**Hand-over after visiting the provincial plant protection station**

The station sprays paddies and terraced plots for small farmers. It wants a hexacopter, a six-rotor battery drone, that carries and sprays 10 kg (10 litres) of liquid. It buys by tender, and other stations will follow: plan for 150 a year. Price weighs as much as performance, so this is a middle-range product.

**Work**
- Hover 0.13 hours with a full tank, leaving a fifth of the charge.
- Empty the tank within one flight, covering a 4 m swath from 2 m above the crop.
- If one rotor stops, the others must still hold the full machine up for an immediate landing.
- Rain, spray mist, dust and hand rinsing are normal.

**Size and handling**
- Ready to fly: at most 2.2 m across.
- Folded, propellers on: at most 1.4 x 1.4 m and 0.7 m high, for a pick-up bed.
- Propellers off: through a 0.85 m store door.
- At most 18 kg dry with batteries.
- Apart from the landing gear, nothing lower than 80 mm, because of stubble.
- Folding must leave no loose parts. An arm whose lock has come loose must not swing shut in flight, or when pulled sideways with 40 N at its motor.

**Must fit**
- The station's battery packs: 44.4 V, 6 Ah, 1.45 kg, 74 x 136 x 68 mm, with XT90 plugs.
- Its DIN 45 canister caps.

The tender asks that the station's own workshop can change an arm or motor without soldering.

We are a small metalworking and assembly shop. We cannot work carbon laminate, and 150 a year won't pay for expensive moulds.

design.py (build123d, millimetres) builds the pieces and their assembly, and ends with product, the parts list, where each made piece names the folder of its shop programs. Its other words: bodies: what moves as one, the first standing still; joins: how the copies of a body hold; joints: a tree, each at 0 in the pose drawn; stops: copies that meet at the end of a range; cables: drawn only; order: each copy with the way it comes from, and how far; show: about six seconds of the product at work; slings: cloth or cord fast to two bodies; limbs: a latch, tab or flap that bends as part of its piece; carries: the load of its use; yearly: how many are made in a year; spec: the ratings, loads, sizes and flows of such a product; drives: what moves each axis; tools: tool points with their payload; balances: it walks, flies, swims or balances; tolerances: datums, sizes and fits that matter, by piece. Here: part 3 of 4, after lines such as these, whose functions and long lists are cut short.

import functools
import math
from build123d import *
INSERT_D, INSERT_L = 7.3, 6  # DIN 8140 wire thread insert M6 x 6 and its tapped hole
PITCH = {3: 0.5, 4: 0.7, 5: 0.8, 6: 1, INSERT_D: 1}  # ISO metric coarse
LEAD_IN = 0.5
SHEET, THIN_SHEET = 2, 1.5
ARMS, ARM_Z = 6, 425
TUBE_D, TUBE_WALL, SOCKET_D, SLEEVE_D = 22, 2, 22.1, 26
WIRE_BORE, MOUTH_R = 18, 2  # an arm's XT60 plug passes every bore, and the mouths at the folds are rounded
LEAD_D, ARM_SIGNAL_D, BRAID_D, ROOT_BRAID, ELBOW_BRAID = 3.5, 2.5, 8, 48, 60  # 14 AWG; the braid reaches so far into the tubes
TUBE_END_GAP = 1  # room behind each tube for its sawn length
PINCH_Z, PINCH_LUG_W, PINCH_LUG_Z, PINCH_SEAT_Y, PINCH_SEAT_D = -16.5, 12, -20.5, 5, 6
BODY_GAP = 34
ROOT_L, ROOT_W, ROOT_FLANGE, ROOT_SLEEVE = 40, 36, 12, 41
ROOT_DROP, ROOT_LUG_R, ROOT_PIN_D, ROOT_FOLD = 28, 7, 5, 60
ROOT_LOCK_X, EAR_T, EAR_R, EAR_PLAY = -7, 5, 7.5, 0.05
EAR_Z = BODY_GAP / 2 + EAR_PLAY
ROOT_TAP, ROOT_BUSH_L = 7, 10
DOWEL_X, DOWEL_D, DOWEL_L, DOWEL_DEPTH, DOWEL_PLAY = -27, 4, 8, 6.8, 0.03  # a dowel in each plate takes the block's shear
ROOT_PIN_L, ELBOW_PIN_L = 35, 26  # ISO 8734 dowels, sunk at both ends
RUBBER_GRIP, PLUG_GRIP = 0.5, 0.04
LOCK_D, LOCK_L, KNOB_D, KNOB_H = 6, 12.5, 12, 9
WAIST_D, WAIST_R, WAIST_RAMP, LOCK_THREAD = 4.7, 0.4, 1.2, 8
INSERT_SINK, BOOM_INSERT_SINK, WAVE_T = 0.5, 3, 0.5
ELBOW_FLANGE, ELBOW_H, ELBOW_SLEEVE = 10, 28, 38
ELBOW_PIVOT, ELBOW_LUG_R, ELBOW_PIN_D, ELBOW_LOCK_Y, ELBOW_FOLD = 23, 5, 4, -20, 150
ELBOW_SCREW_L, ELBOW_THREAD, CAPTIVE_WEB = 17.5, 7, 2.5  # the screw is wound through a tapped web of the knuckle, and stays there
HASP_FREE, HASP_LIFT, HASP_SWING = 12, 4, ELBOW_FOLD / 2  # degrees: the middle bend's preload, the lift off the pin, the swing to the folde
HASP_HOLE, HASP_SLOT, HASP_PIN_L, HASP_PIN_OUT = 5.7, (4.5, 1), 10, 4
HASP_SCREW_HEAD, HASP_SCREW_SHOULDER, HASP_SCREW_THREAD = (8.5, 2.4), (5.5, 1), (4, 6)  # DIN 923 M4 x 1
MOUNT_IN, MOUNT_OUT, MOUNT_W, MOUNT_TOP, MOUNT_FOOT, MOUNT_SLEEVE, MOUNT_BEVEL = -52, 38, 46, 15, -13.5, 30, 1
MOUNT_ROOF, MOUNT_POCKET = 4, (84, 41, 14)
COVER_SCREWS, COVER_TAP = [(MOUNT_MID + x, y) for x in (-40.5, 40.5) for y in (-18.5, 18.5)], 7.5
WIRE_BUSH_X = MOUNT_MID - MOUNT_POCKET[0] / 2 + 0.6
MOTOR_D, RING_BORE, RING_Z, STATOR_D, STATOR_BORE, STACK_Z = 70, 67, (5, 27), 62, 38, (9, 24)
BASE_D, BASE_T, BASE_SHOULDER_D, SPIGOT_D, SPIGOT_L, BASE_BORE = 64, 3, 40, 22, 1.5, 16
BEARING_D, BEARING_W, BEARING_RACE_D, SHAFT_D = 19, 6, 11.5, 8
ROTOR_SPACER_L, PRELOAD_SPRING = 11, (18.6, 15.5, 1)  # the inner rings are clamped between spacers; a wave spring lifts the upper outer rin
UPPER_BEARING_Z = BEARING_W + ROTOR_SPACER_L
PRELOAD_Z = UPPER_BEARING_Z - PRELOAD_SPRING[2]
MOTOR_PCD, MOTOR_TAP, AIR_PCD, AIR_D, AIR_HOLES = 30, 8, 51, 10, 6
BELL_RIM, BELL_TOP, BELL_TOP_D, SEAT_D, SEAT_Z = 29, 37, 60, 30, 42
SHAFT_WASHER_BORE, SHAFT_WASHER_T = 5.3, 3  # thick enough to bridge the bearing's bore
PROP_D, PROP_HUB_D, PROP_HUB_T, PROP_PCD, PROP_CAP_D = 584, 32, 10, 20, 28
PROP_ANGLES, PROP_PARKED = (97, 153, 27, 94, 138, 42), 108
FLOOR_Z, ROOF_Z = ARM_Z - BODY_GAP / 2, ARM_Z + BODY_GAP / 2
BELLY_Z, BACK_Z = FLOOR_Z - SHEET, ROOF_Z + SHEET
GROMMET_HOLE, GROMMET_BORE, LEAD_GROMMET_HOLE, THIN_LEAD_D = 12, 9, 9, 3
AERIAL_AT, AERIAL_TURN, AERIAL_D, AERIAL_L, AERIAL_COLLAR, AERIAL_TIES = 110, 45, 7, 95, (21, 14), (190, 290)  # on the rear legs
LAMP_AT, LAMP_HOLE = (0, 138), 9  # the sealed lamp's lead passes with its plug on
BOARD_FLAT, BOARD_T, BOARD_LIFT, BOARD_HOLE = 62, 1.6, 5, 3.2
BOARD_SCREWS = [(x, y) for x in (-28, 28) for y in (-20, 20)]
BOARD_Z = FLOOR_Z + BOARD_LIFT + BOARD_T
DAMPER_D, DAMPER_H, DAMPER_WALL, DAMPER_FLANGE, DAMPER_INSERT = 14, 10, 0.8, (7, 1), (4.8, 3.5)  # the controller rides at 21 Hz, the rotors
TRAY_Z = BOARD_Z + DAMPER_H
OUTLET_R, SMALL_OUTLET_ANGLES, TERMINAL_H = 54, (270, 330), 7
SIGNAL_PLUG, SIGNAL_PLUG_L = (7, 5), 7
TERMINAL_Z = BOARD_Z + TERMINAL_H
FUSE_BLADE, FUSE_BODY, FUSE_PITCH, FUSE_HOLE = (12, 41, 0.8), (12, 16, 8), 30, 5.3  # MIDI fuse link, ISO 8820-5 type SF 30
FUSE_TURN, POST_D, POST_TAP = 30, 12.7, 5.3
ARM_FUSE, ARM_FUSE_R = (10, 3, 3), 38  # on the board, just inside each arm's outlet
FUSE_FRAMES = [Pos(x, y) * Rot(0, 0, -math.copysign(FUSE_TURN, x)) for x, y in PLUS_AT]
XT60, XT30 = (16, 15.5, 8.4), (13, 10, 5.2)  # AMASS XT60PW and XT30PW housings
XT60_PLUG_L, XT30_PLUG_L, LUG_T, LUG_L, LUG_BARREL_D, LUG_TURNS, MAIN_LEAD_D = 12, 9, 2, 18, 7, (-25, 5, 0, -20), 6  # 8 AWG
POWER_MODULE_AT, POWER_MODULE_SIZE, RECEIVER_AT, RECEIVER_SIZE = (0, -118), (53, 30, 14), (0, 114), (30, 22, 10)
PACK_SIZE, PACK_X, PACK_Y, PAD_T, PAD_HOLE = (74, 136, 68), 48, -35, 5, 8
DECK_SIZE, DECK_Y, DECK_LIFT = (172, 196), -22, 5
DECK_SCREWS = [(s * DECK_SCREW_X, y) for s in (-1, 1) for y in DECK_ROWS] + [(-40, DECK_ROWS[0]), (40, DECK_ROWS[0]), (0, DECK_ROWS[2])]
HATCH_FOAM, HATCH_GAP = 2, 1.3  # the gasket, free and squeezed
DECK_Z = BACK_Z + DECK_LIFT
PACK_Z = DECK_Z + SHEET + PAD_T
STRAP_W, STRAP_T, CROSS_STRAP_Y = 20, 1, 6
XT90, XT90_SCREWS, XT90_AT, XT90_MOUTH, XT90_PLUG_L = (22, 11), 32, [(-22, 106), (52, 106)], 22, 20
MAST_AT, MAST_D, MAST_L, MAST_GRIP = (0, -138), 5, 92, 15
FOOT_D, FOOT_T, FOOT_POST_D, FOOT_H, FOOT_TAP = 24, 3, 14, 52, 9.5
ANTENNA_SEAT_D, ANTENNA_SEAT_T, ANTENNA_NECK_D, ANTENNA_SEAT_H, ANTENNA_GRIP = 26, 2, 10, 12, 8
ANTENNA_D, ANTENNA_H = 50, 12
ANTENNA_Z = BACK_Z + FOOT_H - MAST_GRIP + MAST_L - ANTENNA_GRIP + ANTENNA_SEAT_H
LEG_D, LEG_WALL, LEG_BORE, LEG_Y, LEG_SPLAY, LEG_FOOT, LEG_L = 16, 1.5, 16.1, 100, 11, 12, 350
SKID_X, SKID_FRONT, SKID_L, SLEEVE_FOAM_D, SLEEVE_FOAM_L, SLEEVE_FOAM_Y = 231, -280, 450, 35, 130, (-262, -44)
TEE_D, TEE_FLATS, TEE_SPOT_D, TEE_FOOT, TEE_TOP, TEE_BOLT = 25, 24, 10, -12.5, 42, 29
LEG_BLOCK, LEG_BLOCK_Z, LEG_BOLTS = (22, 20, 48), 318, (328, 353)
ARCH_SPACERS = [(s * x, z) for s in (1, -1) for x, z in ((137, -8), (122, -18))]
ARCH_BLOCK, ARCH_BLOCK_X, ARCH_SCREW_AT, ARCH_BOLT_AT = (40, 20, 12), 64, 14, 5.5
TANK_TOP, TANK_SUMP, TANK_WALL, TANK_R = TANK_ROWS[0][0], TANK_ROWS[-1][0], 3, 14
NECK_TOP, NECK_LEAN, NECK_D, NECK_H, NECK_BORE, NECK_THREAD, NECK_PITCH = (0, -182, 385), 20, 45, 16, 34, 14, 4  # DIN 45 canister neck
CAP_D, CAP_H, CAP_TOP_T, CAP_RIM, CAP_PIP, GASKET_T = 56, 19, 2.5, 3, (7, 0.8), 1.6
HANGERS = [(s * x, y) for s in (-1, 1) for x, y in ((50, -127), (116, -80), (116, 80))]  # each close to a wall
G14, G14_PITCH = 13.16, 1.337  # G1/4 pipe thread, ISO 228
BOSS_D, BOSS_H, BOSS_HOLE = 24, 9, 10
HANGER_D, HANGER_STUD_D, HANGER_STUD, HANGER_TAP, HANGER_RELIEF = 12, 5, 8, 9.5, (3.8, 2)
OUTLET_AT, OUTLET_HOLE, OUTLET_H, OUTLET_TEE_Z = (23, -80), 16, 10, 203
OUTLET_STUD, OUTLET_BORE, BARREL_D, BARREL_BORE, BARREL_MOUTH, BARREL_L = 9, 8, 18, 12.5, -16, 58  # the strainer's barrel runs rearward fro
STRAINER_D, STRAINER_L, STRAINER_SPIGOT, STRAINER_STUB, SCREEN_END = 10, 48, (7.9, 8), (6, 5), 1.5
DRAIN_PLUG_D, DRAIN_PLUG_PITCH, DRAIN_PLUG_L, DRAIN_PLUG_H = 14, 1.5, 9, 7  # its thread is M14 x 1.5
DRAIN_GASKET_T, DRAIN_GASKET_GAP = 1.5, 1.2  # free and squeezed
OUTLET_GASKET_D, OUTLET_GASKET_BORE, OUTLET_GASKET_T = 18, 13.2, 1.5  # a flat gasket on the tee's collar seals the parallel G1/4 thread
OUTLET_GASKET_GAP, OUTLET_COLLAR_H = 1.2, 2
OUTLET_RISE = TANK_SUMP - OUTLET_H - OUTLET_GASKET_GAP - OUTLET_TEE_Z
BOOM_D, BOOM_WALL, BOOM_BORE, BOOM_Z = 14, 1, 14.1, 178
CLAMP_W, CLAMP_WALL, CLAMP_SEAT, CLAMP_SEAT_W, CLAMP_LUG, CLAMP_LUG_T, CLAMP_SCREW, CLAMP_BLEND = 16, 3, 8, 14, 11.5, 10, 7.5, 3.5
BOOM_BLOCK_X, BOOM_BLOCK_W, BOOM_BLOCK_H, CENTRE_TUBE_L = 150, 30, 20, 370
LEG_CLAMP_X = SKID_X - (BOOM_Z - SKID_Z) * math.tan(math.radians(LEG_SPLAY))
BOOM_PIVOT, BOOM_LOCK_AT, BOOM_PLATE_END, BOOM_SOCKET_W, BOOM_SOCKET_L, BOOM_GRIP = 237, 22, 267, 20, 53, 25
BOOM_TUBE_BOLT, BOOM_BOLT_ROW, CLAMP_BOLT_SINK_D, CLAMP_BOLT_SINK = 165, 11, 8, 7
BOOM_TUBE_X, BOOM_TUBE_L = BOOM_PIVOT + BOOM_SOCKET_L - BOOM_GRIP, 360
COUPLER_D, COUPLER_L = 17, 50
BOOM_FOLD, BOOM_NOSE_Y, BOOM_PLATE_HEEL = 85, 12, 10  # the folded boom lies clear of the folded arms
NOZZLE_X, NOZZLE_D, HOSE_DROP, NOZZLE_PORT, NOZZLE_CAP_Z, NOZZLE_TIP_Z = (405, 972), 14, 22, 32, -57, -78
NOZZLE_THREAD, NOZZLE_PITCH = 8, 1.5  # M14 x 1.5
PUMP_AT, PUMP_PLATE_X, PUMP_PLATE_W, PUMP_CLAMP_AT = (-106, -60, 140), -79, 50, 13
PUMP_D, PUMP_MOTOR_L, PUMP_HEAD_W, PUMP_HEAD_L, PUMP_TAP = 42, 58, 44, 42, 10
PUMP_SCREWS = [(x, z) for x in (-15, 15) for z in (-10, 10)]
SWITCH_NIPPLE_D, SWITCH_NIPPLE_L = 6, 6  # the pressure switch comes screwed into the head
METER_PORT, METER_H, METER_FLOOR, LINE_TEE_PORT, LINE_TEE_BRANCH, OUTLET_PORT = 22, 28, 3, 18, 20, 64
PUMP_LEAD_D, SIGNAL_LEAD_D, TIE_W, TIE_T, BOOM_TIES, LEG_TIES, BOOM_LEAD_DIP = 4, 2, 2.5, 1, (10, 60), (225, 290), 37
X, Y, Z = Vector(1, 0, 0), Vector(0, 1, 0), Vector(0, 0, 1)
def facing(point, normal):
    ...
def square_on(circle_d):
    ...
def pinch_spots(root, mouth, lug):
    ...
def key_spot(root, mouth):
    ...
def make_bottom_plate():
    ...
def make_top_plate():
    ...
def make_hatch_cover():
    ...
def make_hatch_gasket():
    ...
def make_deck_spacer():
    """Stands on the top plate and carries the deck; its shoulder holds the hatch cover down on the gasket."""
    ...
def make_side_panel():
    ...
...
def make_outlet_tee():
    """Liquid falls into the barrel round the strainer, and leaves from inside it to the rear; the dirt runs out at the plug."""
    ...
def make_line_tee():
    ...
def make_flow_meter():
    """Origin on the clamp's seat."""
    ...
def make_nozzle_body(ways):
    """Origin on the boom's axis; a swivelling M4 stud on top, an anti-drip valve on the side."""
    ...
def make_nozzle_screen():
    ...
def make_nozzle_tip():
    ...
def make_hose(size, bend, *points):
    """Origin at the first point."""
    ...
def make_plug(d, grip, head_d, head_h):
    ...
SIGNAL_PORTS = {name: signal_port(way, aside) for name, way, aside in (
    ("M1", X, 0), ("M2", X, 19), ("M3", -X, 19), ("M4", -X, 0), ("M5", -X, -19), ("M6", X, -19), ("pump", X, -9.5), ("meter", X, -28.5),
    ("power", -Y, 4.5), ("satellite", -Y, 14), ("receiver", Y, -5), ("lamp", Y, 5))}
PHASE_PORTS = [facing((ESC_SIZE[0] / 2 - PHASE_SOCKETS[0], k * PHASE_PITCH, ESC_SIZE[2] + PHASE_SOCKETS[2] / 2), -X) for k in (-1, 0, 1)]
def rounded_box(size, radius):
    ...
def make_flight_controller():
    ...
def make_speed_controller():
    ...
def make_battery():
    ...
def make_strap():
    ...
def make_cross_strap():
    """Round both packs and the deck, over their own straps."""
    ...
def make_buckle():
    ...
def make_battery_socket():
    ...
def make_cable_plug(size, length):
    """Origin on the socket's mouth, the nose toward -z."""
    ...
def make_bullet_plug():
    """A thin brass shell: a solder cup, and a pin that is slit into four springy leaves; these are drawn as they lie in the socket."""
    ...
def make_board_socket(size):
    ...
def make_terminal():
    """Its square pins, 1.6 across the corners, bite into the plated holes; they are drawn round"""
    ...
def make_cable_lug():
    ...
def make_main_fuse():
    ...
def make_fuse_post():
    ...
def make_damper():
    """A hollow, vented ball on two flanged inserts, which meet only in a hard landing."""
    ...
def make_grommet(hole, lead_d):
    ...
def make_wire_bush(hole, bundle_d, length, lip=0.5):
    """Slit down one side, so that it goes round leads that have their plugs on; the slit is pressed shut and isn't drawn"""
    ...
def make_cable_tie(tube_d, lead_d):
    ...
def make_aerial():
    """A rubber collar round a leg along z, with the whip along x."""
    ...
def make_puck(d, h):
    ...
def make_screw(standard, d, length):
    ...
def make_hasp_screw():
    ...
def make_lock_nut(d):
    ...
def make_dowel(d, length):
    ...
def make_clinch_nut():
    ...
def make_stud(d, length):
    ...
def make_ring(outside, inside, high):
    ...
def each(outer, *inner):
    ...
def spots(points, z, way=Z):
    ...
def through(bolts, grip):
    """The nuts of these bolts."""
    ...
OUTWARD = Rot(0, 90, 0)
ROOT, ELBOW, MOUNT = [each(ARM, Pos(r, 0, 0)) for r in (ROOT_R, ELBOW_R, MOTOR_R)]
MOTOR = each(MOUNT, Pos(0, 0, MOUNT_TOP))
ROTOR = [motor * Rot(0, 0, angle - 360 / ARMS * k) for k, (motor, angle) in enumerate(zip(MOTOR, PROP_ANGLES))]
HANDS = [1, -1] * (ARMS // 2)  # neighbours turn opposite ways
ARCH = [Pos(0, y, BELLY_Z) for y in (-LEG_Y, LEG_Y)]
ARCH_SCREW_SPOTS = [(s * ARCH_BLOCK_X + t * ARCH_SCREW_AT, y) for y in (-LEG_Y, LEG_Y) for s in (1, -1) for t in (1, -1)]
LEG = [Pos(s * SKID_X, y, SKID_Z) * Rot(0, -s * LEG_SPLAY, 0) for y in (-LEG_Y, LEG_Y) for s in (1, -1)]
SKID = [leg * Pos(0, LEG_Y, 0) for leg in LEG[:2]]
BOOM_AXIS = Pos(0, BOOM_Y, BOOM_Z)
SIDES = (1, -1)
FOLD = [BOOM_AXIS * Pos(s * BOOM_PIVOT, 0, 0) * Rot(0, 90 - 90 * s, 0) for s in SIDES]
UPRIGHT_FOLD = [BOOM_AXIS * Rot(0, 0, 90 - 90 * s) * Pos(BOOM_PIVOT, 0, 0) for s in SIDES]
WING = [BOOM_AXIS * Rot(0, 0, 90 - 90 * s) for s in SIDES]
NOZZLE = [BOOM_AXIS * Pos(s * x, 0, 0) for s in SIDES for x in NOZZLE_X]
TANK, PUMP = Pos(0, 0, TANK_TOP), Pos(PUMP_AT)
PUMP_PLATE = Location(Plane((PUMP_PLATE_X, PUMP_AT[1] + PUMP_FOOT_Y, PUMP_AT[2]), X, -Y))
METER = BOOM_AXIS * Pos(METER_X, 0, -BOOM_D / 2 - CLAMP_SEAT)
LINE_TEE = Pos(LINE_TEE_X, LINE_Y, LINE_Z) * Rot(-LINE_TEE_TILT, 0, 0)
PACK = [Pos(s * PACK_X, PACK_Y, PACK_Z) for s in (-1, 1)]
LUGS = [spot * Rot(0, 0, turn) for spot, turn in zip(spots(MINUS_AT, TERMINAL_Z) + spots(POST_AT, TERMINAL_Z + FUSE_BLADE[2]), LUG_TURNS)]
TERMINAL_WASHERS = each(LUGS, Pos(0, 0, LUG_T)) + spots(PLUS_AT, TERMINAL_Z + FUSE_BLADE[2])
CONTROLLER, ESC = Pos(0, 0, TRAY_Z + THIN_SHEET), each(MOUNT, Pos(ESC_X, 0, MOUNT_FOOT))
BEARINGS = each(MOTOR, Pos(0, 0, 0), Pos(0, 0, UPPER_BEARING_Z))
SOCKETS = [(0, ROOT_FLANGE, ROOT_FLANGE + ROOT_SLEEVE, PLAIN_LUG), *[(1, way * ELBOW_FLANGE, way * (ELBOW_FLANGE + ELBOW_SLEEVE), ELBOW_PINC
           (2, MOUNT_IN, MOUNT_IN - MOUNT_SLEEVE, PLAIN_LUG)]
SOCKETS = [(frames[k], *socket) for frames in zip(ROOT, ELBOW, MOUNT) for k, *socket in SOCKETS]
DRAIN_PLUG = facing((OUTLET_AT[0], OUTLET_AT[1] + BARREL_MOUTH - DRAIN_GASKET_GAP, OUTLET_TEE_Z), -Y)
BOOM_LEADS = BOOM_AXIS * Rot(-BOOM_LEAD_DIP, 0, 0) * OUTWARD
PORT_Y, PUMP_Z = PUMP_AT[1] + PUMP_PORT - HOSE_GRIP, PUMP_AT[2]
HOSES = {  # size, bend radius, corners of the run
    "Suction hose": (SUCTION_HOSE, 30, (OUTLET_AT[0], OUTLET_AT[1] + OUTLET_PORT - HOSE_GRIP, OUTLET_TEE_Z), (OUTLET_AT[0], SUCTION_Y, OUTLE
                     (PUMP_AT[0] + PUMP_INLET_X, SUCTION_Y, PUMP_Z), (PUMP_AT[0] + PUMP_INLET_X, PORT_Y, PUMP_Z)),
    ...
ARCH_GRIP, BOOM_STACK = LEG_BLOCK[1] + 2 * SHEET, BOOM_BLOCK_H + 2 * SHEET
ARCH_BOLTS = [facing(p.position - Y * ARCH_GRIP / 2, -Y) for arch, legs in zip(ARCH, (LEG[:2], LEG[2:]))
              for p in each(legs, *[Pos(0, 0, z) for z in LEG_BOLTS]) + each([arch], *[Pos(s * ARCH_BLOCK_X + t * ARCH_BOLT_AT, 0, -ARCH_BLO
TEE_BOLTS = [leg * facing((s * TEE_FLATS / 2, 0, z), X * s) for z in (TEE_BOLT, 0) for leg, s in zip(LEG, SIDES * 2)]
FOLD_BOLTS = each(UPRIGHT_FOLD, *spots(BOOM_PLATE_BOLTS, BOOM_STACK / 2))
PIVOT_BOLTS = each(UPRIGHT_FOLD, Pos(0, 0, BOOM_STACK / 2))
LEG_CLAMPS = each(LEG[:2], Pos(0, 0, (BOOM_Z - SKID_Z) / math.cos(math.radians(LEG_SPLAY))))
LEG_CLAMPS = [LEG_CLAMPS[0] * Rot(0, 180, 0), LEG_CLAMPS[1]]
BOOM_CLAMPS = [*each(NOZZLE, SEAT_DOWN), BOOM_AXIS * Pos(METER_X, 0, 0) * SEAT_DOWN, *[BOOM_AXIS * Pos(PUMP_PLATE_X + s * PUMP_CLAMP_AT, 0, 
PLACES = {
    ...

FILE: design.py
    "Main fuse": each(FUSE_FRAMES, Pos(0, FUSE_PITCH / 2, TERMINAL_Z)),
    "Cable lug": LUGS,
    "Terminal washer": TERMINAL_WASHERS,
    "Terminal screw": each(TERMINAL_WASHERS[:len(LUGS)], Pos(0, 0, WAVE_T)),
    "Fuse screw": each(TERMINAL_WASHERS[len(LUGS):], Pos(0, 0, WAVE_T)),
    "Damper": spots(BOARD_SCREWS, BOARD_Z),
    "Controller tray": [Pos(0, 0, TRAY_Z)],
    "Tray screw, thread lock": spots(BOARD_SCREWS, TRAY_Z + THIN_SHEET),
    "Flight controller": [CONTROLLER],
    "Signal plug": each([CONTROLLER], *SIGNAL_PORTS.values()),
    "Power module": [Pos(*POWER_MODULE_AT, FLOOR_Z)],
    "Receiver": [Pos(*RECEIVER_AT, FLOOR_Z)],
    "Receiver antenna": [leg * Pos(0, 0, AERIAL_AT) * Rot(0, 0, 90 + s * AERIAL_TURN) for leg, s in zip(LEG[2:], SIDES)],
    "Status lamp": [facing((*LAMP_AT, BELLY_Z), -Z)],
    "Deck nut": spots(DECK_SCREWS, ROOF_Z, -Z),
    "Hatch gasket": [Pos(0, DECK_Y, BACK_Z + HATCH_GAP - HATCH_FOAM)],
    "Hatch cover": [Pos(0, DECK_Y, BACK_Z + HATCH_GAP)],
    "Deck spacer": spots(DECK_SCREWS, BACK_Z),
    "Battery deck": [Pos(0, DECK_Y, DECK_Z)],
    "Deck screw, thread lock": spots(DECK_SCREWS, DECK_Z + SHEET),
    "Battery pad": each(PACK, Pos(0, 0, -PAD_T)),
    "Battery": PACK,
    "Battery strap": PACK,
    "Cross strap": [Pos(0, CROSS_STRAP_Y, PACK_Z)],
    "Strap buckle": each(PACK, Location(Plane((0, -PACK_SIZE[1] / 2 - STRAP_T, 24), X, -Y))),
    "Battery socket": [Pos(x, y, BACK_Z) for x, y in XT90_AT],
    "Battery plug": [Pos(x, y, BACK_Z + XT90_MOUTH) for x, y in XT90_AT],
    "Socket screw": spots([(x + s * XT90_SCREWS / 2, y) for x, y in XT90_AT for s in SIDES], ROOF_Z, -Z),
    "Mast foot": [Pos(*MAST_AT, BACK_Z)],
    "Mast stud": spots([MAST_AT], ROOF_Z),
    "Mast": [Pos(*MAST_AT, BACK_Z + FOOT_H - MAST_GRIP)],
    "Antenna seat": [Pos(*MAST_AT, ANTENNA_Z - ANTENNA_SEAT_H)],
    "Satellite antenna": [Pos(*MAST_AT, ANTENNA_Z)],
    "Root block": ROOT,
    "Root dowel": each(ROOT, *[facing((DOWEL_X, 0, s * (BODY_GAP / 2 + SHEET - DOWEL_L)), Z * s) for s in SIDES]),
    "Root bush": each(ROOT, facing((ROOT_BUSH_L - ROOT_L, 0, 0), X)),
    "Root socket": ROOT,
    "Root pin": each(ROOT, facing((0, -ROOT_PIN_L / 2, -ROOT_DROP), Y)),
    "Elbow fork": ELBOW,
    "Elbow knuckle": ELBOW,
    "Elbow pin": each(ELBOW, Pos(0, ELBOW_PIVOT, -ELBOW_PIN_L / 2)),
    "Lock insert": each(ROOT, Pos(ROOT_LOCK_X, 0, BODY_GAP / 2 - INSERT_SINK - INSERT_L)) + each(ELBOW, facing((-INSERT_SINK - INSERT_L, ELBOW_LOCK_Y, 0), X))
                   + each(UPRIGHT_FOLD, Pos(BOOM_LOCK_AT, 0, BOOM_BLOCK_H / 2 - BOOM_INSERT_SINK - INSERT_L)),
    "Lock screw": each(ROOT, Pos(ROOT_LOCK_X, 0, EAR_Z + EAR_T)) + each(UPRIGHT_FOLD, Pos(BOOM_LOCK_AT, 0, BOOM_STACK / 2)),
    "Elbow screw": each(ELBOW, facing((ELBOW_FLANGE, ELBOW_LOCK_Y, 0), X)),
    "Elbow hasp": each(ELBOW, Pos(hasp_spot(-1).position)),
    "Hasp screw, thread lock": each(ELBOW, hasp_spot(-1)),
    "Hasp pin": each(ELBOW, hasp_spot(1) * Pos(0, 0, HASP_PIN_OUT - HASP_PIN_L)),
    "Inner tube": each(ROOT, Pos(ROOT_FLANGE + TUBE_END_GAP, 0, 0) * OUTWARD),
    "Outer tube": each(ELBOW, Pos(ELBOW_FLANGE + TUBE_END_GAP, 0, 0) * OUTWARD),
    "Pinch screw, thread lock": [p for frame, *socket in SOCKETS for p in each([frame], *pinch_spots(*socket))],
    "Key screw, thread lock": [frame * key_spot(root, mouth) for frame, root, mouth, _ in SOCKETS],
    "Motor mount": MOUNT,
    "Wire bush": each(MOUNT, facing((WIRE_BUSH_X, 0, 0), X)),
    "Phase bush": each(MOTOR, facing((-AIR_PCD / 2, 0, -MOUNT_ROOF), -Z)),
    "Mount cover": each(MOUNT, Pos(0, 0, MOUNT_FOOT - THIN_SHEET)),
    "Cover screw, thread lock": each(MOUNT, *spots(COVER_SCREWS, MOUNT_FOOT - THIN_SHEET, -Z)),
    "Speed controller": ESC,
    "Phase plug": each(ESC, *PHASE_PORTS),
    "Motor base": MOTOR,
    "Motor screw, thread lock": each(MOTOR, *spots(square_on(MOTOR_PCD), -MOUNT_ROOF, -Z)),
    "Motor stator": MOTOR,
    "Bearing outer ring": BEARINGS,
    "Bearing inner ring": BEARINGS,
    "Preload spring": each(MOTOR, Pos(0, 0, PRELOAD_Z)),
    "Motor shaft": ROTOR,
    "Shaft washer": each(ROTOR, facing((0, 0, 0), -Z)),
    "Shaft screw, thread lock": each(ROTOR, facing((0, 0, -SHAFT_WASHER_T), -Z)),
    "Rotor spacer": each(ROTOR, Pos(0, 0, BEARING_W), Pos(0, 0, UPPER_BEARING_Z + BEARING_W)),
    "Motor bell": ROTOR,
    "Motor magnet ring": ROTOR,
    "Propeller CCW": each(ROTOR[0::2], Pos(0, 0, SEAT_Z)),
    "Propeller CW": each(ROTOR[1::2], Pos(0, 0, SEAT_Z)),
    "Propeller cap": each(ROTOR, Pos(0, 0, SEAT_Z + PROP_HUB_T)),
    "Propeller screw, thread lock": each(ROTOR, *spots(square_on(PROP_PCD), SEAT_Z + PROP_HUB_T + SHEET)),
    "Arch plate": each(ARCH, *[Location(Plane((0, y, 0), X, -Y)) for y in (ARCH_GRIP / 2, -LEG_BLOCK[1] / 2)]),
    "Arch spacer": each(ARCH, *[facing((x, -LEG_BLOCK[1] / 2, z), Y) for x, z in ARCH_SPACERS]),
    "Spacer screw, thread lock": each(ARCH, *[facing((x, s * ARCH_GRIP / 2, z), Y * s) for s in SIDES for x, z in ARCH_SPACERS]),
    "Arch block": each(ARCH, Pos(ARCH_BLOCK_X, 0, 0), Pos(-ARCH_BLOCK_X, 0, 0)),
    "Leg block": each(LEG, Pos(0, 0, LEG_BLOCK_Z)),
    "Leg": each(LEG, Pos(0, 0, LEG_FOOT)),
    "Skid tee": LEG,
    "Skid": each(SKID, Location(Plane((0, SKID_FRONT, 0), X, Y))),
    "Skid sleeve": each(SKID, *[facing((0, y, 0), Y) for y in SLEEVE_FOAM_Y]),
    "Skid plug": each(SKID, facing((0, SKID_FRONT, 0), -Y), facing((0, SKID_FRONT + SKID_L, 0), Y)),
    "Frame bolt": ARCH_BOLTS + TEE_BOLTS + FOLD_BOLTS,
    "Frame nut": through(ARCH_BOLTS, ARCH_GRIP) + through(TEE_BOLTS, TEE_FLATS) + through(FOLD_BOLTS, BOOM_STACK),
    "Arch screw, thread lock": spots(ARCH_SCREW_SPOTS, FLOOR_Z),
    "Hanger screw, thread lock": spots(HANGERS, BACK_Z),
    "Tank": [TANK],
    "Tank boss": spots(HANGERS, TANK_TOP),
    "Tank hanger": spots(HANGERS, TANK_TOP + BOSS_H),
    "Tank outlet": [Pos(*OUTLET_AT, TANK_SUMP)],
    "Outlet tee": [Pos(*OUTLET_AT, OUTLET_TEE_Z)],
    "Outlet gasket": [Pos(*OUTLET_AT, TANK_SUMP - OUTLET_H - (OUTLET_GASKET_GAP + OUTLET_GASKET_T) / 2)],
    "Tank strainer": [DRAIN_PLUG * Pos(0, 0, -DRAIN_PLUG_L - SCREEN_END - STRAINER_L)],
    "Drain plug": [DRAIN_PLUG],
    "Drain gasket": [DRAIN_PLUG * Pos(0, 0, -(DRAIN_GASKET_GAP + DRAIN_GASKET_T) / 2)],
    "Filler neck": [TANK * NECK],
    "Cap gasket": [TANK * NECK * Pos(0, 0, -0.2)],
    "Filler cap": [TANK * NECK * Pos(0, 0, GASKET_T + CAP_TOP_T)],
    "Leg clamp": LEG_CLAMPS,
    "Boom clamp": BOOM_CLAMPS,
    "Clamp screw, thread lock": each(BOOM_CLAMPS, clamp_screw_spot(BOOM_D)) + each(LEG_CLAMPS, clamp_screw_spot(LEG_D)),
    "Centre tube": [BOOM_AXIS * Pos(-CENTRE_TUBE_L / 2, 0, 0) * OUTWARD],
    "Boom block": FOLD,
    "Boom plate": [fold * Pos(0, 0, s * level * (BOOM_BLOCK_H + SHEET) / 2 - SHEET / 2) for fold, s in zip(FOLD, SIDES) for level in (-1, 1)],
    "Boom socket": FOLD,
    "Pivot bush": each(UPRIGHT_FOLD, Pos(0, 0, -BOOM_BLOCK_H / 2)),

    "Boom bolt, thread lock": PIVOT_BOLTS + each(FOLD, facing((LEG_CLAMP_X - BOOM_PIVOT, BOOM_BLOCK_W / 2 - CLAMP_BOLT_SINK, 0), Y)),
    "Pivot nut": through(PIVOT_BOLTS, BOOM_STACK),
    "Boom tube": each(WING, *[Pos(BOOM_TUBE_X + k * BOOM_TUBE_L, 0, 0) * OUTWARD for k in (0, 1)]),
    "Boom coupler": each(WING, Pos(BOOM_TUBE_X + BOOM_TUBE_L - COUPLER_L / 2, 0, 0) * OUTWARD),
    "Boom plug": each(WING, Pos(BOOM_TUBE_X + 2 * BOOM_TUBE_L, 0, 0) * OUTWARD),
    "Inner nozzle": NOZZLE[0::2],
    "Outer nozzle": each(WING, Pos(NOZZLE_X[1], 0, 0)),
    "Nozzle screen": each(NOZZLE, Pos(0, 0, NOZZLE_CAP_Z - NOZZLE_THREAD)),
    "Nozzle tip": each(NOZZLE, Pos(0, 0, NOZZLE_CAP_Z)),
    "Pump plate": [PUMP_PLATE],
    "Pump screw, thread lock": each([PUMP_PLATE], *spots(PUMP_SCREWS + [(s * PUMP_CLAMP_AT, BOOM_Z - PUMP_Z) for s in SIDES], SHEET)),
    "Pump motor": [PUMP],
    "Pump rotor": [PUMP],
    "Pump head": [PUMP],
    "Pump switch": [PUMP],
    "Flow meter": [METER],
    "Meter screw, thread lock": [METER * facing((0, 0, -METER_FLOOR), -Z)],
    "Line tee": [LINE_TEE],
    "Boom tie": each([BOOM_LEADS], *[Pos(0, 0, x) for x in BOOM_TIES]),
    "Leg tie": each(LEG[:1], *[Pos(0, 0, z) for z in LEG_TIES]),
    "Antenna tie": each(LEG[2:], *[Pos(0, 0, z) * Rot(0, 0, 180) for z in AERIAL_TIES]),
    **{name: [Pos(run[2])] for name, run in HOSES.items()},
    "Boom hose": each(WING, Pos(HOSES["Boom hose"][2])),
}


def copies(name, shape):
    return [shape.moved(place) for place in PLACES[name]]


if __name__ == "__main__":
    cap_screw, button_screw = functools.partial(make_screw, "ISO4762"), functools.partial(make_screw, "ISO7380")
    assembly = Compound(children=[
        *copies("Bottom plate", make_bottom_plate()),  # Bottom plate
        *copies("Top plate", make_top_plate()),  # Top plate
        *copies("Side panel", make_side_panel()),  # Side panel
        *copies("Body spacer", make_body_spacer()),  # Body spacer
        *copies("Hanger pillar", make_hanger_pillar()),  # Hanger pillar
        *copies("Plate screw, thread lock", button_screw(3, 8)),  # Plate screw, thread lock
        *copies("Grommet", make_grommet(GROMMET_HOLE, GROMMET_BORE)),  # Grommet
        *copies("Lead grommet", make_grommet(LEAD_GROMMET_HOLE, THIN_LEAD_D)),  # Lead grommet
        *copies("Board spacer", make_ring(7, 3.2, BOARD_LIFT)),  # Board spacer
        *copies("Board screw, thread lock", button_screw(3, 12)),  # Board screw, thread lock
        *copies("Distribution board", make_distribution_board()),  # Distribution board
        *copies("Arm socket", make_board_socket(XT60)),  # Arm socket
        *copies("Arm fuse", rounded_box(ARM_FUSE, 0.3)),  # Arm fuse
        *copies("Arm plug", make_cable_plug(XT60[1:], XT60_PLUG_L)),  # Arm plug
        *copies("Small socket", make_board_socket(XT30)),  # Small socket
        *copies("Small plug", make_cable_plug(XT30[1:], XT30_PLUG_L)),  # Small plug
        *copies("Power terminal", make_terminal()),  # Power terminal
        *copies("Fuse post", make_fuse_post()),  # Fuse post
        *copies("Post screw, thread lock", button_screw(4, 6)),  # Post screw, thread lock
        *copies("Main fuse", make_main_fuse()),  # Main fuse
        *copies("Cable lug", make_cable_lug()),  # Cable lug
        *copies("Terminal washer", make_ring(9, 4.3, WAVE_T)),  # Terminal washer
        *copies("Terminal screw", button_screw(4, 8)),  # Terminal screw
        *copies("Fuse screw", button_screw(4, 6)),  # Fuse screw
        *copies("Damper", make_damper()),  # Damper
        *copies("Controller tray", make_controller_tray()),  # Controller tray
        *copies("Tray screw, thread lock", button_screw(3, 5)),  # Tray screw, thread lock
        *copies("Flight controller", make_flight_controller()),  # Flight controller
        *copies("Signal plug", make_cable_plug(SIGNAL_PLUG, SIGNAL_PLUG_L)),  # Signal plug
        *copies("Power module", rounded_box(POWER_MODULE_SIZE, 3)),  # Power module
        *copies("Receiver", rounded_box(RECEIVER_SIZE, 2)),  # Receiver
        *copies("Receiver antenna", make_aerial()),  # Receiver antenna
        *copies("Status lamp", make_puck(22, 7)),  # Status lamp
        *copies("Deck nut", make_clinch_nut()),  # Deck nut
        *copies("Hatch gasket", make_hatch_gasket()),  # Hatch gasket
        *copies("Hatch cover", make_hatch_cover()),  # Hatch cover
        *copies("Deck spacer", make_deck_spacer()),  # Deck spacer
        *copies("Battery deck", make_battery_deck()),  # Battery deck
        *copies("Deck screw, thread lock", button_screw(3, 12)),  # Deck screw, thread lock
        *copies("Battery pad", make_battery_pad()),  # Battery pad
        *copies("Battery", make_battery()),  # Battery
        *copies("Battery strap", make_strap()),  # Battery strap
        *copies("Cross strap", make_cross_strap()),  # Cross strap
        *copies("Strap buckle", make_buckle()),  # Strap buckle
        *copies("Battery socket", make_battery_socket()),  # Battery socket
        *copies("Battery plug", make_cable_plug(XT90, XT90_PLUG_L)),  # Battery plug
        *copies("Socket screw", button_screw(3, 8)),  # Socket screw
        *copies("Mast foot", make_mast_foot()),  # Mast foot
        *copies("Mast stud", make_stud(4, 10)),  # Mast stud
        *copies("Mast", make_mast()),  # Mast
        *copies("Antenna seat", make_antenna_seat()),  # Antenna seat
        *copies("Satellite antenna", make_puck(ANTENNA_D, ANTENNA_H)),  # Satellite antenna
        *copies("Root block", make_root_block()),  # Root block
        *copies("Root dowel", make_dowel(DOWEL_D, DOWEL_L)),  # Root dowel
        *copies("Root bush", make_wire_bush(WIRE_BORE, BRAID_D, ROOT_BUSH_L, 0)),  # Root bush
        *copies("Root socket", make_root_socket()),  # Root socket
        *copies("Root pin", make_dowel(ROOT_PIN_D, ROOT_PIN_L)),  # Root pin
        *copies("Elbow fork", make_elbow_fork()),  # Elbow fork
        *copies("Elbow knuckle", make_elbow_knuckle()),  # Elbow knuckle
        *copies("Elbow pin", make_dowel(ELBOW_PIN_D, ELBOW_PIN_L)),  # Elbow pin
        *copies("Lock insert", make_ring(INSERT_D, LOCK_D, INSERT_L)),  # Lock insert
        *copies("Lock screw", make_lock_screw()),  # Lock screw
        *copies("Elbow screw", make_elbow_screw()),  # Elbow screw
        *copies("Elbow hasp", make_elbow_hasp()),  # Elbow hasp
        *copies("Hasp screw, thread lock", make_hasp_screw()),  # Hasp screw, thread lock
        *copies("Hasp pin", make_dowel(DOWEL_D, HASP_PIN_L)),  # Hasp pin
        *copies("Inner tube", make_inner_tube()),  # Inner tube
        *copies("Outer tube", make_outer_tube()),  # Outer tube
        *copies("Pinch screw, thread lock", cap_screw(3, 10)),  # Pinch screw, thread lock
        *copies("Key screw, thread lock", button_screw(3, 5)),  # Key screw, thread lock
        *copies("Motor mount", make_motor_mount()),  # Motor mount
        *copies("Wire bush", make_wire_bush(WIRE_BORE, BRAID_D, 3.5)),  # Wire bush
        *copies("Phase bush", make_wire_bush(AIR_D, BRAID_D, MOUNT_ROOF + BASE_T)),  # Phase bush
        *copies("Mount cover", make_mount_cover()),  # Mount cover
        *copies("Cover screw, thread lock", button_screw(3, 8)),  # Cover screw, thread lock
        *copies("Speed controller", make_speed_controller()),  # Speed controller
        *copies("Phase plug", make_bullet_plug()),  # Phase plug
        *copies("Motor base", make_motor_base()),  # Motor base
        *copies("Motor screw, thread lock", button_screw(4, 10)),  # Motor screw, thread lock
        *copies("Motor stator", make_stator()),  # Motor stator
        *copies("Bearing outer ring", make_ring(BEARING_D, BEARING_RACE_D, BEARING_W)),  # Bearing outer ring
        *copies("Bearing inner ring", make_ring(BEARING_RACE_D, SHAFT_D, BEARING_W)),  # Bearing inner ring
        *copies("Preload spring", make_ring(*PRELOAD_SPRING)),  # Preload spring
        *copies("Motor shaft", make_motor_shaft()),  # Motor shaft
        *copies("Shaft washer", make_shaft_washer()),  # Shaft washer
        *copies("Shaft screw, thread lock", button_screw(5, 12)),  # Shaft screw, thread lock
        *copies("Rotor spacer", make_rotor_spacer()),  # Rotor spacer
        *copies("Motor bell", make_motor_bell()),  # Motor bell
        *copies("Motor magnet ring", make_magnet_ring()),  # Motor magnet ring
        *copies("Propeller CCW", make_propeller(1)),  # Propeller CCW
        *copies("Propeller CW", make_propeller(-1)),  # Propeller CW
        *copies("Propeller cap", make_propeller_cap()),  # Propeller cap
        *copies("Propeller screw, thread lock", cap_screw(3, 20)),  # Propeller screw, thread lock
        *copies("Arch plate", make_arch_plate()),  # Arch plate
        *copies("Arch spacer", make_arch_spacer()),  # Arch spacer
        *copies("Spacer screw, thread lock", button_screw(3, 8)),  # Spacer screw, thread lock
        *copies("Arch block", make_arch_block()),  # Arch block
        *copies("Leg block", make_leg_block()),  # Leg block
        *copies("Leg", make_leg()),  # Leg
        *copies("Skid tee", make_skid_tee()),  # Skid tee
        *copies("Skid", make_skid()),  # Skid
        *copies("Skid sleeve", make_skid_sleeve()),  # Skid sleeve
        *copies("Skid plug", make_plug(LEG_D - 2 * LEG_WALL + RUBBER_GRIP, 10, LEG_D, 4)),  # Skid plug
        *copies("Frame bolt", cap_screw(3, 30)),  # Frame bolt
        *copies("Frame nut", make_lock_nut(3)),  # Frame nut
        *copies("Arch screw, thread lock", button_screw(4, 10)),  # Arch screw, thread lock
        *copies("Hanger screw, thread lock", cap_screw(4, 45)),  # Hanger screw, thread lock
        *copies("Tank", make_tank()),  # Tank
        *copies("Tank boss", make_tank_boss()),  # Tank boss
        *copies("Tank hanger", make_tank_hanger()),  # Tank hanger
        *copies("Tank outlet", make_tank_outlet()),  # Tank outlet
        *copies("Outlet tee", make_outlet_tee()),  # Outlet tee
        *copies("Outlet gasket", make_ring(OUTLET_GASKET_D, OUTLET_GASKET_BORE, OUTLET_GASKET_T)),  # Outlet gasket
        *copies("Tank strainer", make_tank_strainer()),  # Tank strainer
        *copies("Drain plug", make_drain_plug()),  # Drain plug
        *copies("Drain gasket", make_ring(BARREL_D, DRAIN_PLUG_D, DRAIN_GASKET_T)),  # Drain gasket
        *copies("Filler neck", make_filler_neck()),  # Filler neck
        *copies("Cap gasket", make_cap_gasket()),  # Cap gasket
        *copies("Filler cap", make_filler_cap()),  # Filler cap
        *copies("Leg clamp", make_leg_clamp()),  # Leg clamp
        *copies("Boom clamp", make_boom_clamp()),  # Boom clamp
        *copies("Clamp screw, thread lock", cap_screw(3, 10)),  # Clamp screw, thread lock
        *copies("Centre tube", make_centre_tube()),  # Centre tube
        *copies("Boom block", make_boom_block()),  # Boom block
        *copies("Boom plate", make_boom_plate()),  # Boom plate
        *copies("Boom socket", make_boom_socket()),  # Boom socket
        *copies("Pivot bush", make_pivot_bush()),  # Pivot bush
        *copies("Boom bolt, thread lock", cap_screw(4, 30)),  # Boom bolt, thread lock
        *copies("Pivot nut", make_lock_nut(4)),  # Pivot nut
        *copies("Boom tube", make_boom_tube()),  # Boom tube
        *copies("Boom coupler", make_boom_coupler()),  # Boom coupler
        *copies("Boom plug", make_plug(BOOM_D - 2 * BOOM_WALL + RUBBER_GRIP, 10, BOOM_D, 3)),  # Boom plug
        *copies("Inner nozzle", make_nozzle_body((1, -1))),  # Inner nozzle
        *copies("Outer nozzle", make_nozzle_body((-1,))),  # Outer nozzle
        *copies("Nozzle screen", make_nozzle_screen()),  # Nozzle screen
        *copies("Nozzle tip", make_nozzle_tip()),  # Nozzle tip
        *copies("Pump plate", make_pump_plate()),  # Pump plate
        *copies("Pump screw, thread lock", button_screw(4, 8)),  # Pump screw, thread lock
        *copies("Pump motor", make_pump_motor()),  # Pump motor
        *copies("Pump rotor", make_pump_rotor()),  # Pump rotor
        *copies("Pump head", make_pump_head()),  # Pump head
        *copies("Pump switch", make_pump_switch()),  # Pump switch
        *copies("Flow meter", make_flow_meter()),  # Flow meter
        *copies("Meter screw, thread lock", button_screw(4, 10)),  # Meter screw, thread lock
        *copies("Line tee", make_line_tee()),  # Line tee
        *copies("Boom tie", make_cable_tie(BOOM_D, PUMP_LEAD_D)),  # Boom tie
        *copies("Leg tie", make_cable_tie(LEG_D, PUMP_LEAD_D)),  # Leg tie
        *copies("Antenna tie", make_cable_tie(LEG_D, THIN_LEAD_D)),  # Antenna tie
        *copies("Suction hose", make_hose(*HOSES["Suction hose"])),  # Suction hose
        *copies("Pump hose", make_hose(*HOSES["Pump hose"])),  # Pump hose
        *copies("Meter hose", make_hose(*HOSES["Meter hose"])),  # Meter hose
        *copies("Right feed hose", make_hose(*HOSES["Right feed hose"])),  # Right feed hose
        *copies("Left feed hose", make_hose(*HOSES["Left feed hose"])),  # Left feed hose
        *copies("Boom hose", make_hose(*HOSES["Boom hose"])),  # Boom hose
    ])


# ---------------------------------------------------------------- the product
ALLOY, STRONG_ALLOY, STAINLESS, SHAFT_STEEL, SPRING_STEEL = "aluminium 6061-T6", "aluminium 7075-T6", "stainless steel 303", "stainless steel 420", "stainless spring steel 301"
BLACK, CARBON_BLACK, BLACK_PLASTIC = "#1d1e20 anodised aluminium", "#2b2c2e anodised aluminium", "black plastic"
PUMP_UNIT = "diaphragm pump with brushless motor 48 V 60 W, 5 L/min, 3.5 bar, IP67, built-in driver and pressure switch"
STRAP_UNIT = "hook-and-loop battery strap 20 x 500 with steel buckle"
MOTOR_UNIT = "frameless 6215 brushless outrunner motor, 24 slots, 28 magnets, 170 rpm/V, 44.4 V 1800 W, sensorless"


def made(name, finish=BLACK, material=ALLOY, **more):
    return {name: {"folder": name.lower().replace(" ", "_"), "material": material, "finish": finish, **more}}


def bought(name, what, finish=None, material=None, grams=None, **more):
    told = {"finish": finish, "material": material, "grams": grams}
    return {name: {"bought": what, **{key: value for key, value in told.items() if value}, **more}}


def thread(d, start, way, length, male=False, pitch=None):
    return {"male": male, "d": d, "pitch": pitch or PITCH[d], "from": list(Vector(start)), "to": list(Vector(start) + way * length)}


def n(piece, *numbers):
    """Names of copies; all of them if no number is given."""
    return [f"{piece}-{k}" for k in numbers or range(1, len(PLACES[piece]) + 1)]


def lot(piece, k, count):
    """The k-th lot of so many copies, counted from 1."""
    return n(piece, *range(count * (k - 1) + 1, count * k + 1))


def place(copy):
    piece, _, k = copy.rpartition("-")
    return PLACES[piece][int(k) - 1]


def at(frame, *point):
    return [round(v, 3) for v in (frame * Pos(*point)).position]


def way_of(frame, way):
    return [round(v, 5) for v in (frame * Pos(way)).position - frame.position]


def put(names, way=Z, travel=30, **more):
    """Steps that bring copies in along a direction of their own, one step for each direction."""
    steps = {}
    for name in names:
        steps.setdefault(tuple(way_of(place(name), way)), []).append(name)
    return [{"put": same, "from": list(towards), "travel": travel, **more} for towards, same in steps.items()]


def first(*names):
    return [{"put": list(names)}]


def group(name, steps, way, travel):
    return [{"group": name, "steps": steps}, {"put": ["@" + name], "from": list(way), "travel": travel}]


def laid_in(names):
    return [{"put": [name], "in_place": "threaded"} for name in names]


NUMBERS = range(1, ARMS + 1)
WINGS = {"right boom": 1, "left boom": 2}

pieces = {
    **made("Bottom plate", CARBON_BLACK), **made("Top plate", CARBON_BLACK), **made("Side panel", CARBON_BLACK), **made("Body spacer"), **made("Hanger pillar"),
    **made("Hatch cover", CARBON_BLACK), **made("Hatch gasket", "#2a2a2c foam", "foam"), **made("Deck spacer"), **made("Battery deck"), **made("Battery pad", "black rubber", "rubber EPDM"), **made("Controller tray"),
    **made("Distribution board", "green", "FR4"),
    **made("Mast foot"), **made("Mast", BLACK, STRONG_ALLOY), **made("Antenna seat"),
    **made("Root block", threads=[thread(INSERT_D, (ROOT_LOCK_X, 0, BODY_GAP / 2), -Z, (BODY_GAP - WIRE_BORE) / 2)]), **made("Root socket"),
    **made("Elbow fork", threads=[thread(INSERT_D, (0, ELBOW_LOCK_Y, 0), -X, ELBOW_FLANGE), thread(HASP_SCREW_THREAD[0], hasp_spot(-1).position, Z, -PINCH_LUG_Z - SOCKET_D / 2)]),
    **made("Elbow knuckle", threads=[thread(LOCK_D, (ELBOW_FLANGE, ELBOW_LOCK_Y, 0), -X, CAPTIVE_WEB)]),
    **made("Lock screw", "stainless steel", STAINLESS, threads=[thread(LOCK_D, (0, 0, -LOCK_L), Z, LOCK_THREAD, True)]),
    **made("Elbow screw", "stainless steel", STAINLESS, threads=[thread(LOCK_D, (0, 0, -ELBOW_SCREW_L), Z, ELBOW_THREAD, True)]),
    **made("Elbow hasp", "stainless steel", SPRING_STEEL, flexible=True),
    **made("Inner tube", CARBON_BLACK), **made("Outer tube", CARBON_BLACK), **made("Motor mount", CARBON_BLACK), **made("Mount cover"),
    **made("Motor base"), **made("Motor bell"), **made("Motor shaft", "stainless steel", SHAFT_STEEL), **made("Rotor spacer", "stainless steel", STAINLESS),
    **made("Shaft washer", "stainless steel", STAINLESS), **made("Propeller cap"),
    **made("Arch plate", CARBON_BLACK, STRONG_ALLOY), **made("Arch spacer"), **made("Arch block"), **made("Leg block"),
    **made("Leg", CARBON_BLACK, STRONG_ALLOY), **made("Skid", CARBON_BLACK, STRONG_ALLOY), **made("Skid tee"),
    **made("Skid sleeve", "#2a2a2c foam", "foam"),
    **made("Tank", "#ecebe6 plastic", "HDPE"),
    **made("Tank hanger", "#b3242a anodised aluminium", threads=[thread(HANGER_STUD_D, (0, 0, -HANGER_STUD), Z, HANGER_STUD - HANGER_RELIEF[1], True)]),
    **made("Leg clamp"), **made("Boom clamp"), **made("Centre tube", CARBON_BLACK, STRONG_ALLOY), **made("Boom tube", CARBON_BLACK, STRONG_ALLOY), **made("Boom coupler"),
    **made("Boom block"), **made("Boom plate", CARBON_BLACK), **made("Pivot bush", "stainless steel", STAINLESS), **made("Pump plate", CARBON_BLACK),
    **made("Boom socket", threads=[thread(INSERT_D, (BOOM_LOCK_AT, 0, BOOM_BLOCK_H / 2), -Z, BOOM_BLOCK_H)]),

    **bought("Motor stator", MOTOR_UNIT, "copper", "electrical steel M270-35A", 165),
    **bought("Motor magnet ring", MOTOR_UNIT, "#3a3b3d paint", "mild steel S235", 92),
    **bought("Bearing outer ring", "BEARING 698-2RS"), **bought("Bearing inner ring", "BEARING 698-2RS"),
    **bought("Preload spring", "wave spring washer for 19 mm bearings, free height 1.8, 25 N at 1.0", "stainless steel", SPRING_STEEL, 0.2),
    **bought("Lock insert", "free-running wire thread insert DIN 8140 A, M6 x 6, gall-resistant Nitronic 60", "stainless steel", "stainless steel 304", 0.5,
             threads=[thread(LOCK_D, (0, 0, INSERT_L), -Z, INSERT_L), thread(INSERT_D, (0, 0, INSERT_L), -Z, INSERT_L, True)]),
    **bought("Propeller CCW", "carbon propeller 23 x 8.8 inch, anticlockwise", "#333436 plastic", "carbon fibre", 58),
    **bought("Propeller CW", "carbon propeller 23 x 8.8 inch, clockwise", "#333436 plastic", "carbon fibre", 58),
    **bought("Speed controller", "potted sensorless ESC 12S 60 A, IP67", BLACK_PLASTIC, "aluminium", 62),
    **bought("Flight controller", "spraying flight controller 5 V 2 W with gyros, accelerometers, barometer and return-home failsafe, IP65", BLACK_PLASTIC, "aluminium", 87),
    **bought("Power module", "potted power module 12S to 5 V 3 A with voltage sensing", BLACK_PLASTIC, "aluminium", 41),
    **bought("Receiver", "splash-proof diversity radio receiver 2.4 GHz 5 V with two antenna sockets", BLACK_PLASTIC, "ABS", 12),
    **bought("Receiver antenna", "rubber dipole antenna 2.4 GHz with a collar for 16 mm tube and a coaxial lead", "black rubber", "rubber EPDM", 8),
    **bought("Status lamp", "three-colour status lamp 5 V 1 W, sealed", "white plastic", "PC", 8),
    **bought("Satellite antenna", "GNSS antenna with compass 5 V, sealed", "white plastic", "ASA", 35),
    **bought("Battery", "lithium polymer battery 12S 44.4 V 6 Ah 25C with protection board and thermistor", "#17181f plastic", "PVC", 1450),
    **bought("Battery strap", STRAP_UNIT, "#26272b fabric", "fabric", 14, flexible=True), **bought("Strap buckle", STRAP_UNIT, "stainless steel", "stainless steel 304", 7),
    **bought("Cross strap", "double-sided hook-and-loop strap 20 x 600", "#26272b fabric", "fabric", 9, flexible=True),
    **bought("Battery socket", "XT90E panel socket 90 A, 120 A for 10 s", "#f2c80f plastic", "PA6", 14, threads=[thread(3, (s * XT90_SCREWS / 2, 0, 0), Z, 6) for s in SIDES]),
    **bought("Battery plug", "XT90-S anti-spark plug 90 A, 120 A for 10 s", "#f2c80f plastic", "PA6", 9),
    **bought("Arm socket", "XT60PW board socket 60 A", "#f2c80f plastic", "PA6", 4), **bought("Arm plug", "XT60 plug 60 A", "#f2c80f plastic", "PA6", 4),
    **bought("Small socket", "XT30PW board socket 30 A", "#f2c80f plastic", "PA6", 1.5), **bought("Small plug", "XT30 plug 30 A", "#f2c80f plastic", "PA6", 1.5),
    **bought("Signal plug", "keyed and latching signal plug, 2 mm pitch", BLACK_PLASTIC, "PA6", 0.3), **bought("Phase plug", "sleeved bullet plug 4 mm, 60 A", "black plastic", "brass", 1.5),
    **bought("Power terminal", "press-fit M4 power terminal 10 x 10, 16 pins, 180 A", "tin", "brass", 6, threads=[thread(4, (0, 0, TERMINAL_H), -Z, TERMINAL_H - LEAD_IN)]),
    **bought("Main fuse", "MIDI fuse link 125 A 58 V", "grey plastic", "copper", 6),
    **bought("Arm fuse", "surface-mount fuse 40 A 60 V, 10 x 3 x 3", "white plastic", "copper", 0.3),
    **bought("Fuse post", "stand-off insulator 1/2 inch with two brass M4 inserts", "#9c2a22 plastic", "PBT-GF30", 4,
             threads=[thread(4, (0, 0, 0), Z, POST_TAP), thread(4, (0, 0, TERMINAL_Z - FLOOR_Z), -Z, POST_TAP)]),
    **bought("Cable lug", "tubular cable lug 10 mm2 M4", "tin", "copper", 5),
    **bought("Damper", "hollow ball damper 14 x 10, silicone 30 Shore A, 0.5 N/mm, M3 both ends", "#3b6fb5 rubber", "silicone", 1.5,
             threads=[thread(3, (0, 0, 0), Z, DAMPER_INSERT[1]), thread(3, (0, 0, DAMPER_H), -Z, DAMPER_INSERT[1])]),
    **bought("Board spacer", "nylon spacer 7 x 3.2 x 5", "white plastic", "PA6", 0.1), **bought("Grommet", "grommet 9 x 12 x 2", "black rubber", "rubber EPDM", 0.4),
    **bought("Lead grommet", "split grommet 3 x 9 x 2", "black rubber", "rubber EPDM", 0.4), **bought("Root bush", "split rubber cable plug 8 x 18 x 10", "black rubber", "rubber EPDM", 2.5),
    **bought("Wire bush", "split rubber cable bush 8 x 18", "black rubber", "rubber EPDM", 1.2), **bought("Phase bush", "split rubber cable bush 8 x 10", "black rubber", "rubber EPDM", 0.3),
    **{name: part for tie in ("Boom tie", "Leg tie", "Antenna tie") for name, part in bought(tie, "cable tie 2.5 x 100, UV-proof", BLACK_PLASTIC, "PA6", 0.3, flexible=True).items()},
    **bought("Root pin", "hardened stainless dowel pin, ISO 8734 type C1, 5 x 35", "stainless steel", SHAFT_STEEL, 5.3),
    **bought("Elbow pin", "hardened stainless dowel pin, ISO 8734 type C1, 4 x 26", "stainless steel", SHAFT_STEEL, 2.5),
    **bought("Hasp pin", "hardened stainless dowel pin, ISO 8734 type C1, 4 x 10", "stainless steel", SHAFT_STEEL, 1),
    **bought("Hasp screw, thread lock", "slotted shoulder screw DIN 923 M4 x 1", "stainless steel", STAINLESS, 1.7, threads=[thread(HASP_SCREW_THREAD[0], (0, 0, 0), -Z, HASP_SCREW_THREAD[1], True)]),
    **bought("Deck nut", "CLINCH M3", "stainless steel", "stainless steel 304"), **bought("Mast stud", "STUD M4x10", "stainless steel", "stainless steel 304"),
    **bought("Skid plug", "rubber tube plug 16", "black rubber", "rubber EPDM", 2), **bought("Boom plug", "rubber tube plug 14", "black rubber", "rubber EPDM", 1.5),
    **bought("Tank boss", "spin-weld boss with M5 insert", "#ecebe6 plastic", "HDPE", 5, threads=[thread(HANGER_STUD_D, (0, 0, BOSS_H), -Z, BOSS_H + 0.5)]),
    **bought("Tank outlet", "spin-weld tank outlet G1/4", "#ecebe6 plastic", "HDPE", 4, threads=[thread(G14, (0, 0, -OUTLET_H), Z, OUTLET_H + TANK_WALL, pitch=G14_PITCH)]),
    **bought("Tank strainer", "strainer element 10 x 50, 50 mesh stainless gauze", "#2450c8 plastic", "PP", 2),
    **bought("Nozzle screen", "nozzle strainer, 100 mesh stainless gauze", "#12b34a plastic", "PP", 0.6),
    **bought("Outlet tee", "swivel tee strainer housing G1/4 x push-in 12", BLACK_PLASTIC, "acetal (POM)", 22,
             threads=[thread(G14, (0, 0, OUTLET_RISE), Z, OUTLET_STUD, True, G14_PITCH), thread(DRAIN_PLUG_D, Y * BARREL_MOUTH, Y, DRAIN_PLUG_L + 1, pitch=DRAIN_PLUG_PITCH)]),
    **bought("Outlet gasket", "flat gasket G1/4, 13.2 x 18 x 1.5", "black rubber", "rubber EPDM", 0.2),
    **bought("Drain plug", "fluted strainer plug M14 x 1.5", "#2450c8 plastic", "acetal (POM)", 4, threads=[thread(DRAIN_PLUG_D, (0, 0, 0), -Z, DRAIN_PLUG_L, True, DRAIN_PLUG_PITCH)]),
    **bought("Drain gasket", "flat gasket 14 x 18 x 1.5", "black rubber", "rubber EPDM", 0.2), **bought("Line tee", "push-in tee 8", BLACK_PLASTIC, "acetal (POM)", 9),
    **bought("Filler cap", "vented canister cap DIN 45", "#1573dc plastic", "PP", 15, threads=[thread(NECK_D, (0, 0, -CAP_H), Z, CAP_H - CAP_TOP_T - GASKET_T, pitch=NECK_PITCH)]),
    **bought("Filler neck", "spin-weld neck DIN 45", "#ecebe6 plastic", "HDPE", 9, threads=[thread(NECK_D, (0, 0, 0), -Z, NECK_THREAD, True, NECK_PITCH)]),
    **bought("Cap gasket", "cap gasket DIN 45", "black rubber", "rubber EPDM", 1.5),
    **bought("Pump motor", PUMP_UNIT, "#202123 paint", "aluminium", 220, threads=[thread(4, (PUMP_FOOT_X + x, PUMP_FOOT_Y, z), Y, PUMP_TAP) for x, z in PUMP_SCREWS]),
    **bought("Pump rotor", PUMP_UNIT, "steel", "stainless steel 420", 75),
    **bought("Pump head", PUMP_UNIT, "#e6e4dc plastic", "PA6", 83, threads=[thread(SWITCH_NIPPLE_D, (-PUMP_HEAD_L, 0, 0), X, SWITCH_NIPPLE_L + 2)]),
    **bought("Pump switch", PUMP_UNIT, BLACK_PLASTIC, "PA6", 10, threads=[thread(SWITCH_NIPPLE_D, (-PUMP_HEAD_L, 0, 0), X, SWITCH_NIPPLE_L, True)]),
    **bought("Flow meter", "turbine flow meter 0.3 to 6 L/min, 5 V, push-in 8", BLACK_PLASTIC, "acetal (POM)", 35),
    **{name: part for kind, what in (("Inner nozzle", "through"), ("Outer nozzle", "end")) for name, part in
       bought(kind, f"{what} nozzle body with anti-drip valve and swivel stud M4, push-in 8", BLACK_PLASTIC, "acetal (POM)", 30,
              threads=[thread(4, (0, 0, -BOOM_D / 2 - CLAMP_SEAT), Z, 6, True), thread(NOZZLE_D, (0, 0, NOZZLE_CAP_Z), -Z, NOZZLE_THREAD, True, NOZZLE_PITCH)]).items()},
    **bought("Nozzle tip", "flat fan nozzle tip 110-015 in its screw cap", "#12b34a plastic", "acetal (POM)", 4, threads=[thread(NOZZLE_D, (0, 0, 0), -Z, NOZZLE_THREAD, pitch=NOZZLE_PITCH)]),
    **{name: part for hose, run in HOSES.items() for name, part in
       bought(hose, "polyurethane hose {} x {}, cut to length".format(*run[0]), "#d9d9d4 plastic", "TPU", flexible=True, tube=run[0][0]).items()},

    **{name: part for screw, size in (("Plate screw, thread lock", "ISO7380 M3x8"), ("Deck screw, thread lock", "ISO7380 M3x12"), ("Pinch screw, thread lock", "ISO4762 M3x10"), ("Propeller screw, thread lock", "ISO4762 M3x20"),
                                      ("Frame bolt", "ISO4762 M3x30"), ("Frame nut", "ISO10511 M3"), ("Pump screw, thread lock", "ISO7380 M4x8"), ("Board screw, thread lock", "ISO7380 M3x12"),
                                      ("Terminal screw", "ISO7380 M4x8"), ("Tray screw, thread lock", "ISO7380 M3x5"), ("Socket screw", "ISO7380 M3x8"), ("Post screw, thread lock", "ISO7380 M4x6"),
                                      ("Cover screw, thread lock", "ISO7380 M3x8"), ("Motor screw, thread lock", "ISO7380 M4x10"), ("Shaft screw, thread lock", "ISO7380 M5x12"),
                                      ("Hanger screw, thread lock", "ISO4762 M4x45"), ("Clamp screw, thread lock", "ISO4762 M3x10"), ("Boom bolt, thread lock", "ISO4762 M4x30"), ("Pivot nut", "ISO10511 M4"),
                                      ("Meter screw, thread lock", "ISO7380 M4x10"), ("Arch screw, thread lock", "ISO7380 M4x10"), ("Fuse screw", "ISO7380 M4x6"), ("Terminal washer", "DIN137 M4"),
                                      ("Key screw, thread lock", "ISO7380 M3x5"), ("Spacer screw, thread lock", "ISO7380 M3x8"), ("Root dowel", "ISO2338 4x8"))
       for name, part in bought(screw, size, "stainless steel", "stainless steel 304").items()},
}


def propeller(k):
    return f"Propeller {'CCW' if k % 2 else 'CW'}-{(k + 1) // 2}"


def arm_bodies(k):
    pinch, keys = lot("Pinch screw, thread lock", k, 8), lot("Key screw, thread lock", k, 4)
    one = lambda *names: [f"{name}-{k}" for name in names]
    return {f"inner arm {k}": one("Root socket", "Inner tube", "Elbow fork", "Elbow pin", "Hasp screw, thread lock") + pinch[:4] + keys[:2] + n("Lock insert", ARMS + k),
            f"outer arm {k}": one("Elbow knuckle", "Hasp pin", "Outer tube", "Motor mount", "Wire bush", "Phase bush", "Mount cover", "Speed controller", "Motor base", "Motor stator", "Preload spring")
            + pinch[4:] + keys[2:] + lot("Cover screw, thread lock", k, 4) + lot("Motor screw, thread lock", k, 4) + lot("Bearing outer ring", k, 2) + lot("Phase plug", k, 3),
            f"rotor {k}": one("Motor shaft", "Shaft washer", "Shaft screw, thread lock", "Motor bell", "Motor magnet ring", "Propeller cap")
            + [propeller(k)] + lot("Propeller screw, thread lock", k, 4) + lot("Bearing inner ring", k, 2) + lot("Rotor spacer", k, 2),
            f"root lock {k}": one("Lock screw"), f"elbow lock {k}": one("Elbow screw"), f"hasp {k}": one("Elbow hasp")}


def wing_bodies(wing, k):
    return {wing: [f"{name}-{k}" for name in ("Boom socket", "Boom coupler", "Boom plug", "Inner nozzle", "Outer nozzle", "Boom hose")] + n("Lock insert", 2 * ARMS + k)
            + [c for name in ("Boom tube", "Boom clamp", "Clamp screw, thread lock", "Nozzle screen", "Nozzle tip") for c in lot(name, k, 2)],
            wing + " lock": n("Lock screw", ARMS + k)}


LOCK_OUT, ELBOW_OUT = 4 * 360, 7.5 * 360  # the turns that free a fold; every screw stays on the craft


def lock_joint(name, on, screw, d, loose):
    return {"name": name, "type": "screw", "on": on, "moves": name, "at": at(place(screw)), "axis": way_of(place(screw), Z), "pitch": PITCH[d], "range": [0, loose]}

def parked(k):
    """The turn of a rotor that sets its propeller across its arm, clear of mast, packs and neighbours while folding."""
    return {f"rotor {k}": HANDS[k - 1] * ((PROP_PARKED - PROP_ANGLES[k - 1] + 360 // ARMS * (k - 1) + 90) % 180 - 90)}


def arm_joints(k):
    root, elbow, motor = ROOT[k - 1], ELBOW[k - 1], MOTOR[k - 1]
    elbow_free = {f"elbow lock {k}": ELBOW_OUT, **parked(k), **parked(k % ARMS + 1)}
    boom_away = {"left boom lock": LOCK_OUT, "left boom fold": BOOM_FOLD} if k == 4 else {}
    # In flight the lock screw holds the root, and the elbow screw presses the knuckle's lands on the fork; the hasp keeps the elbow shut if that screw comes loose.
    # Folded, the arm hangs on its root's stop, and the hasp, swung onto the same pin, ties the outer arm to the inner one.
    return [{"name": f"root fold {k}", "type": "hinge", "on": "frame", "moves": f"inner arm {k}", "at": at(root, 0, 0, -ROOT_DROP), "axis": way_of(root, Y), "range": [0, ROOT_FOLD],
             "after": {**boom_away, **elbow_free, f"elbow fold {k}": ELBOW_FOLD, f"hasp swing {k}": HASP_SWING, f"root lock {k}": LOCK_OUT}, "holds_by": [f"Lock screw-{k}", f"Root socket-{k}"]},
            {"name": f"elbow fold {k}", "type": "hinge", "on": f"inner arm {k}", "moves": f"outer arm {k}", "at": at(elbow, 0, ELBOW_PIVOT, 0), "axis": [0, 0, 1], "range": [0, ELBOW_FOLD],
             "after": {**elbow_free, f"hasp lift {k}": HASP_LIFT}, "holds_by": [f"Elbow fork-{k}", f"Elbow knuckle-{k}"]},
            {"name": f"rotor {k}", "type": "hinge", "on": f"outer arm {k}", "moves": f"rotor {k}", "at": at(motor, 0, 0, STACK_Z[0]), "axis": [0, 0, HANDS[k - 1]]},
            lock_joint(f"root lock {k}", "frame", f"Lock screw-{k}", LOCK_D, LOCK_OUT), lock_joint(f"elbow lock {k}", f"outer arm {k}", f"Elbow screw-{k}", LOCK_D, ELBOW_OUT),
            {"name": f"hasp swing {k}", "type": "hinge", "on": f"inner arm {k}", "moves": f"hasp {k}", "at": at(elbow * hasp_spot(-1)), "axis": [0, 0, 1],
             "after": {f"hasp lift {k}": HASP_LIFT}, "holds_by": [f"Elbow hasp-{k}", f"Hasp pin-{k}"]}]
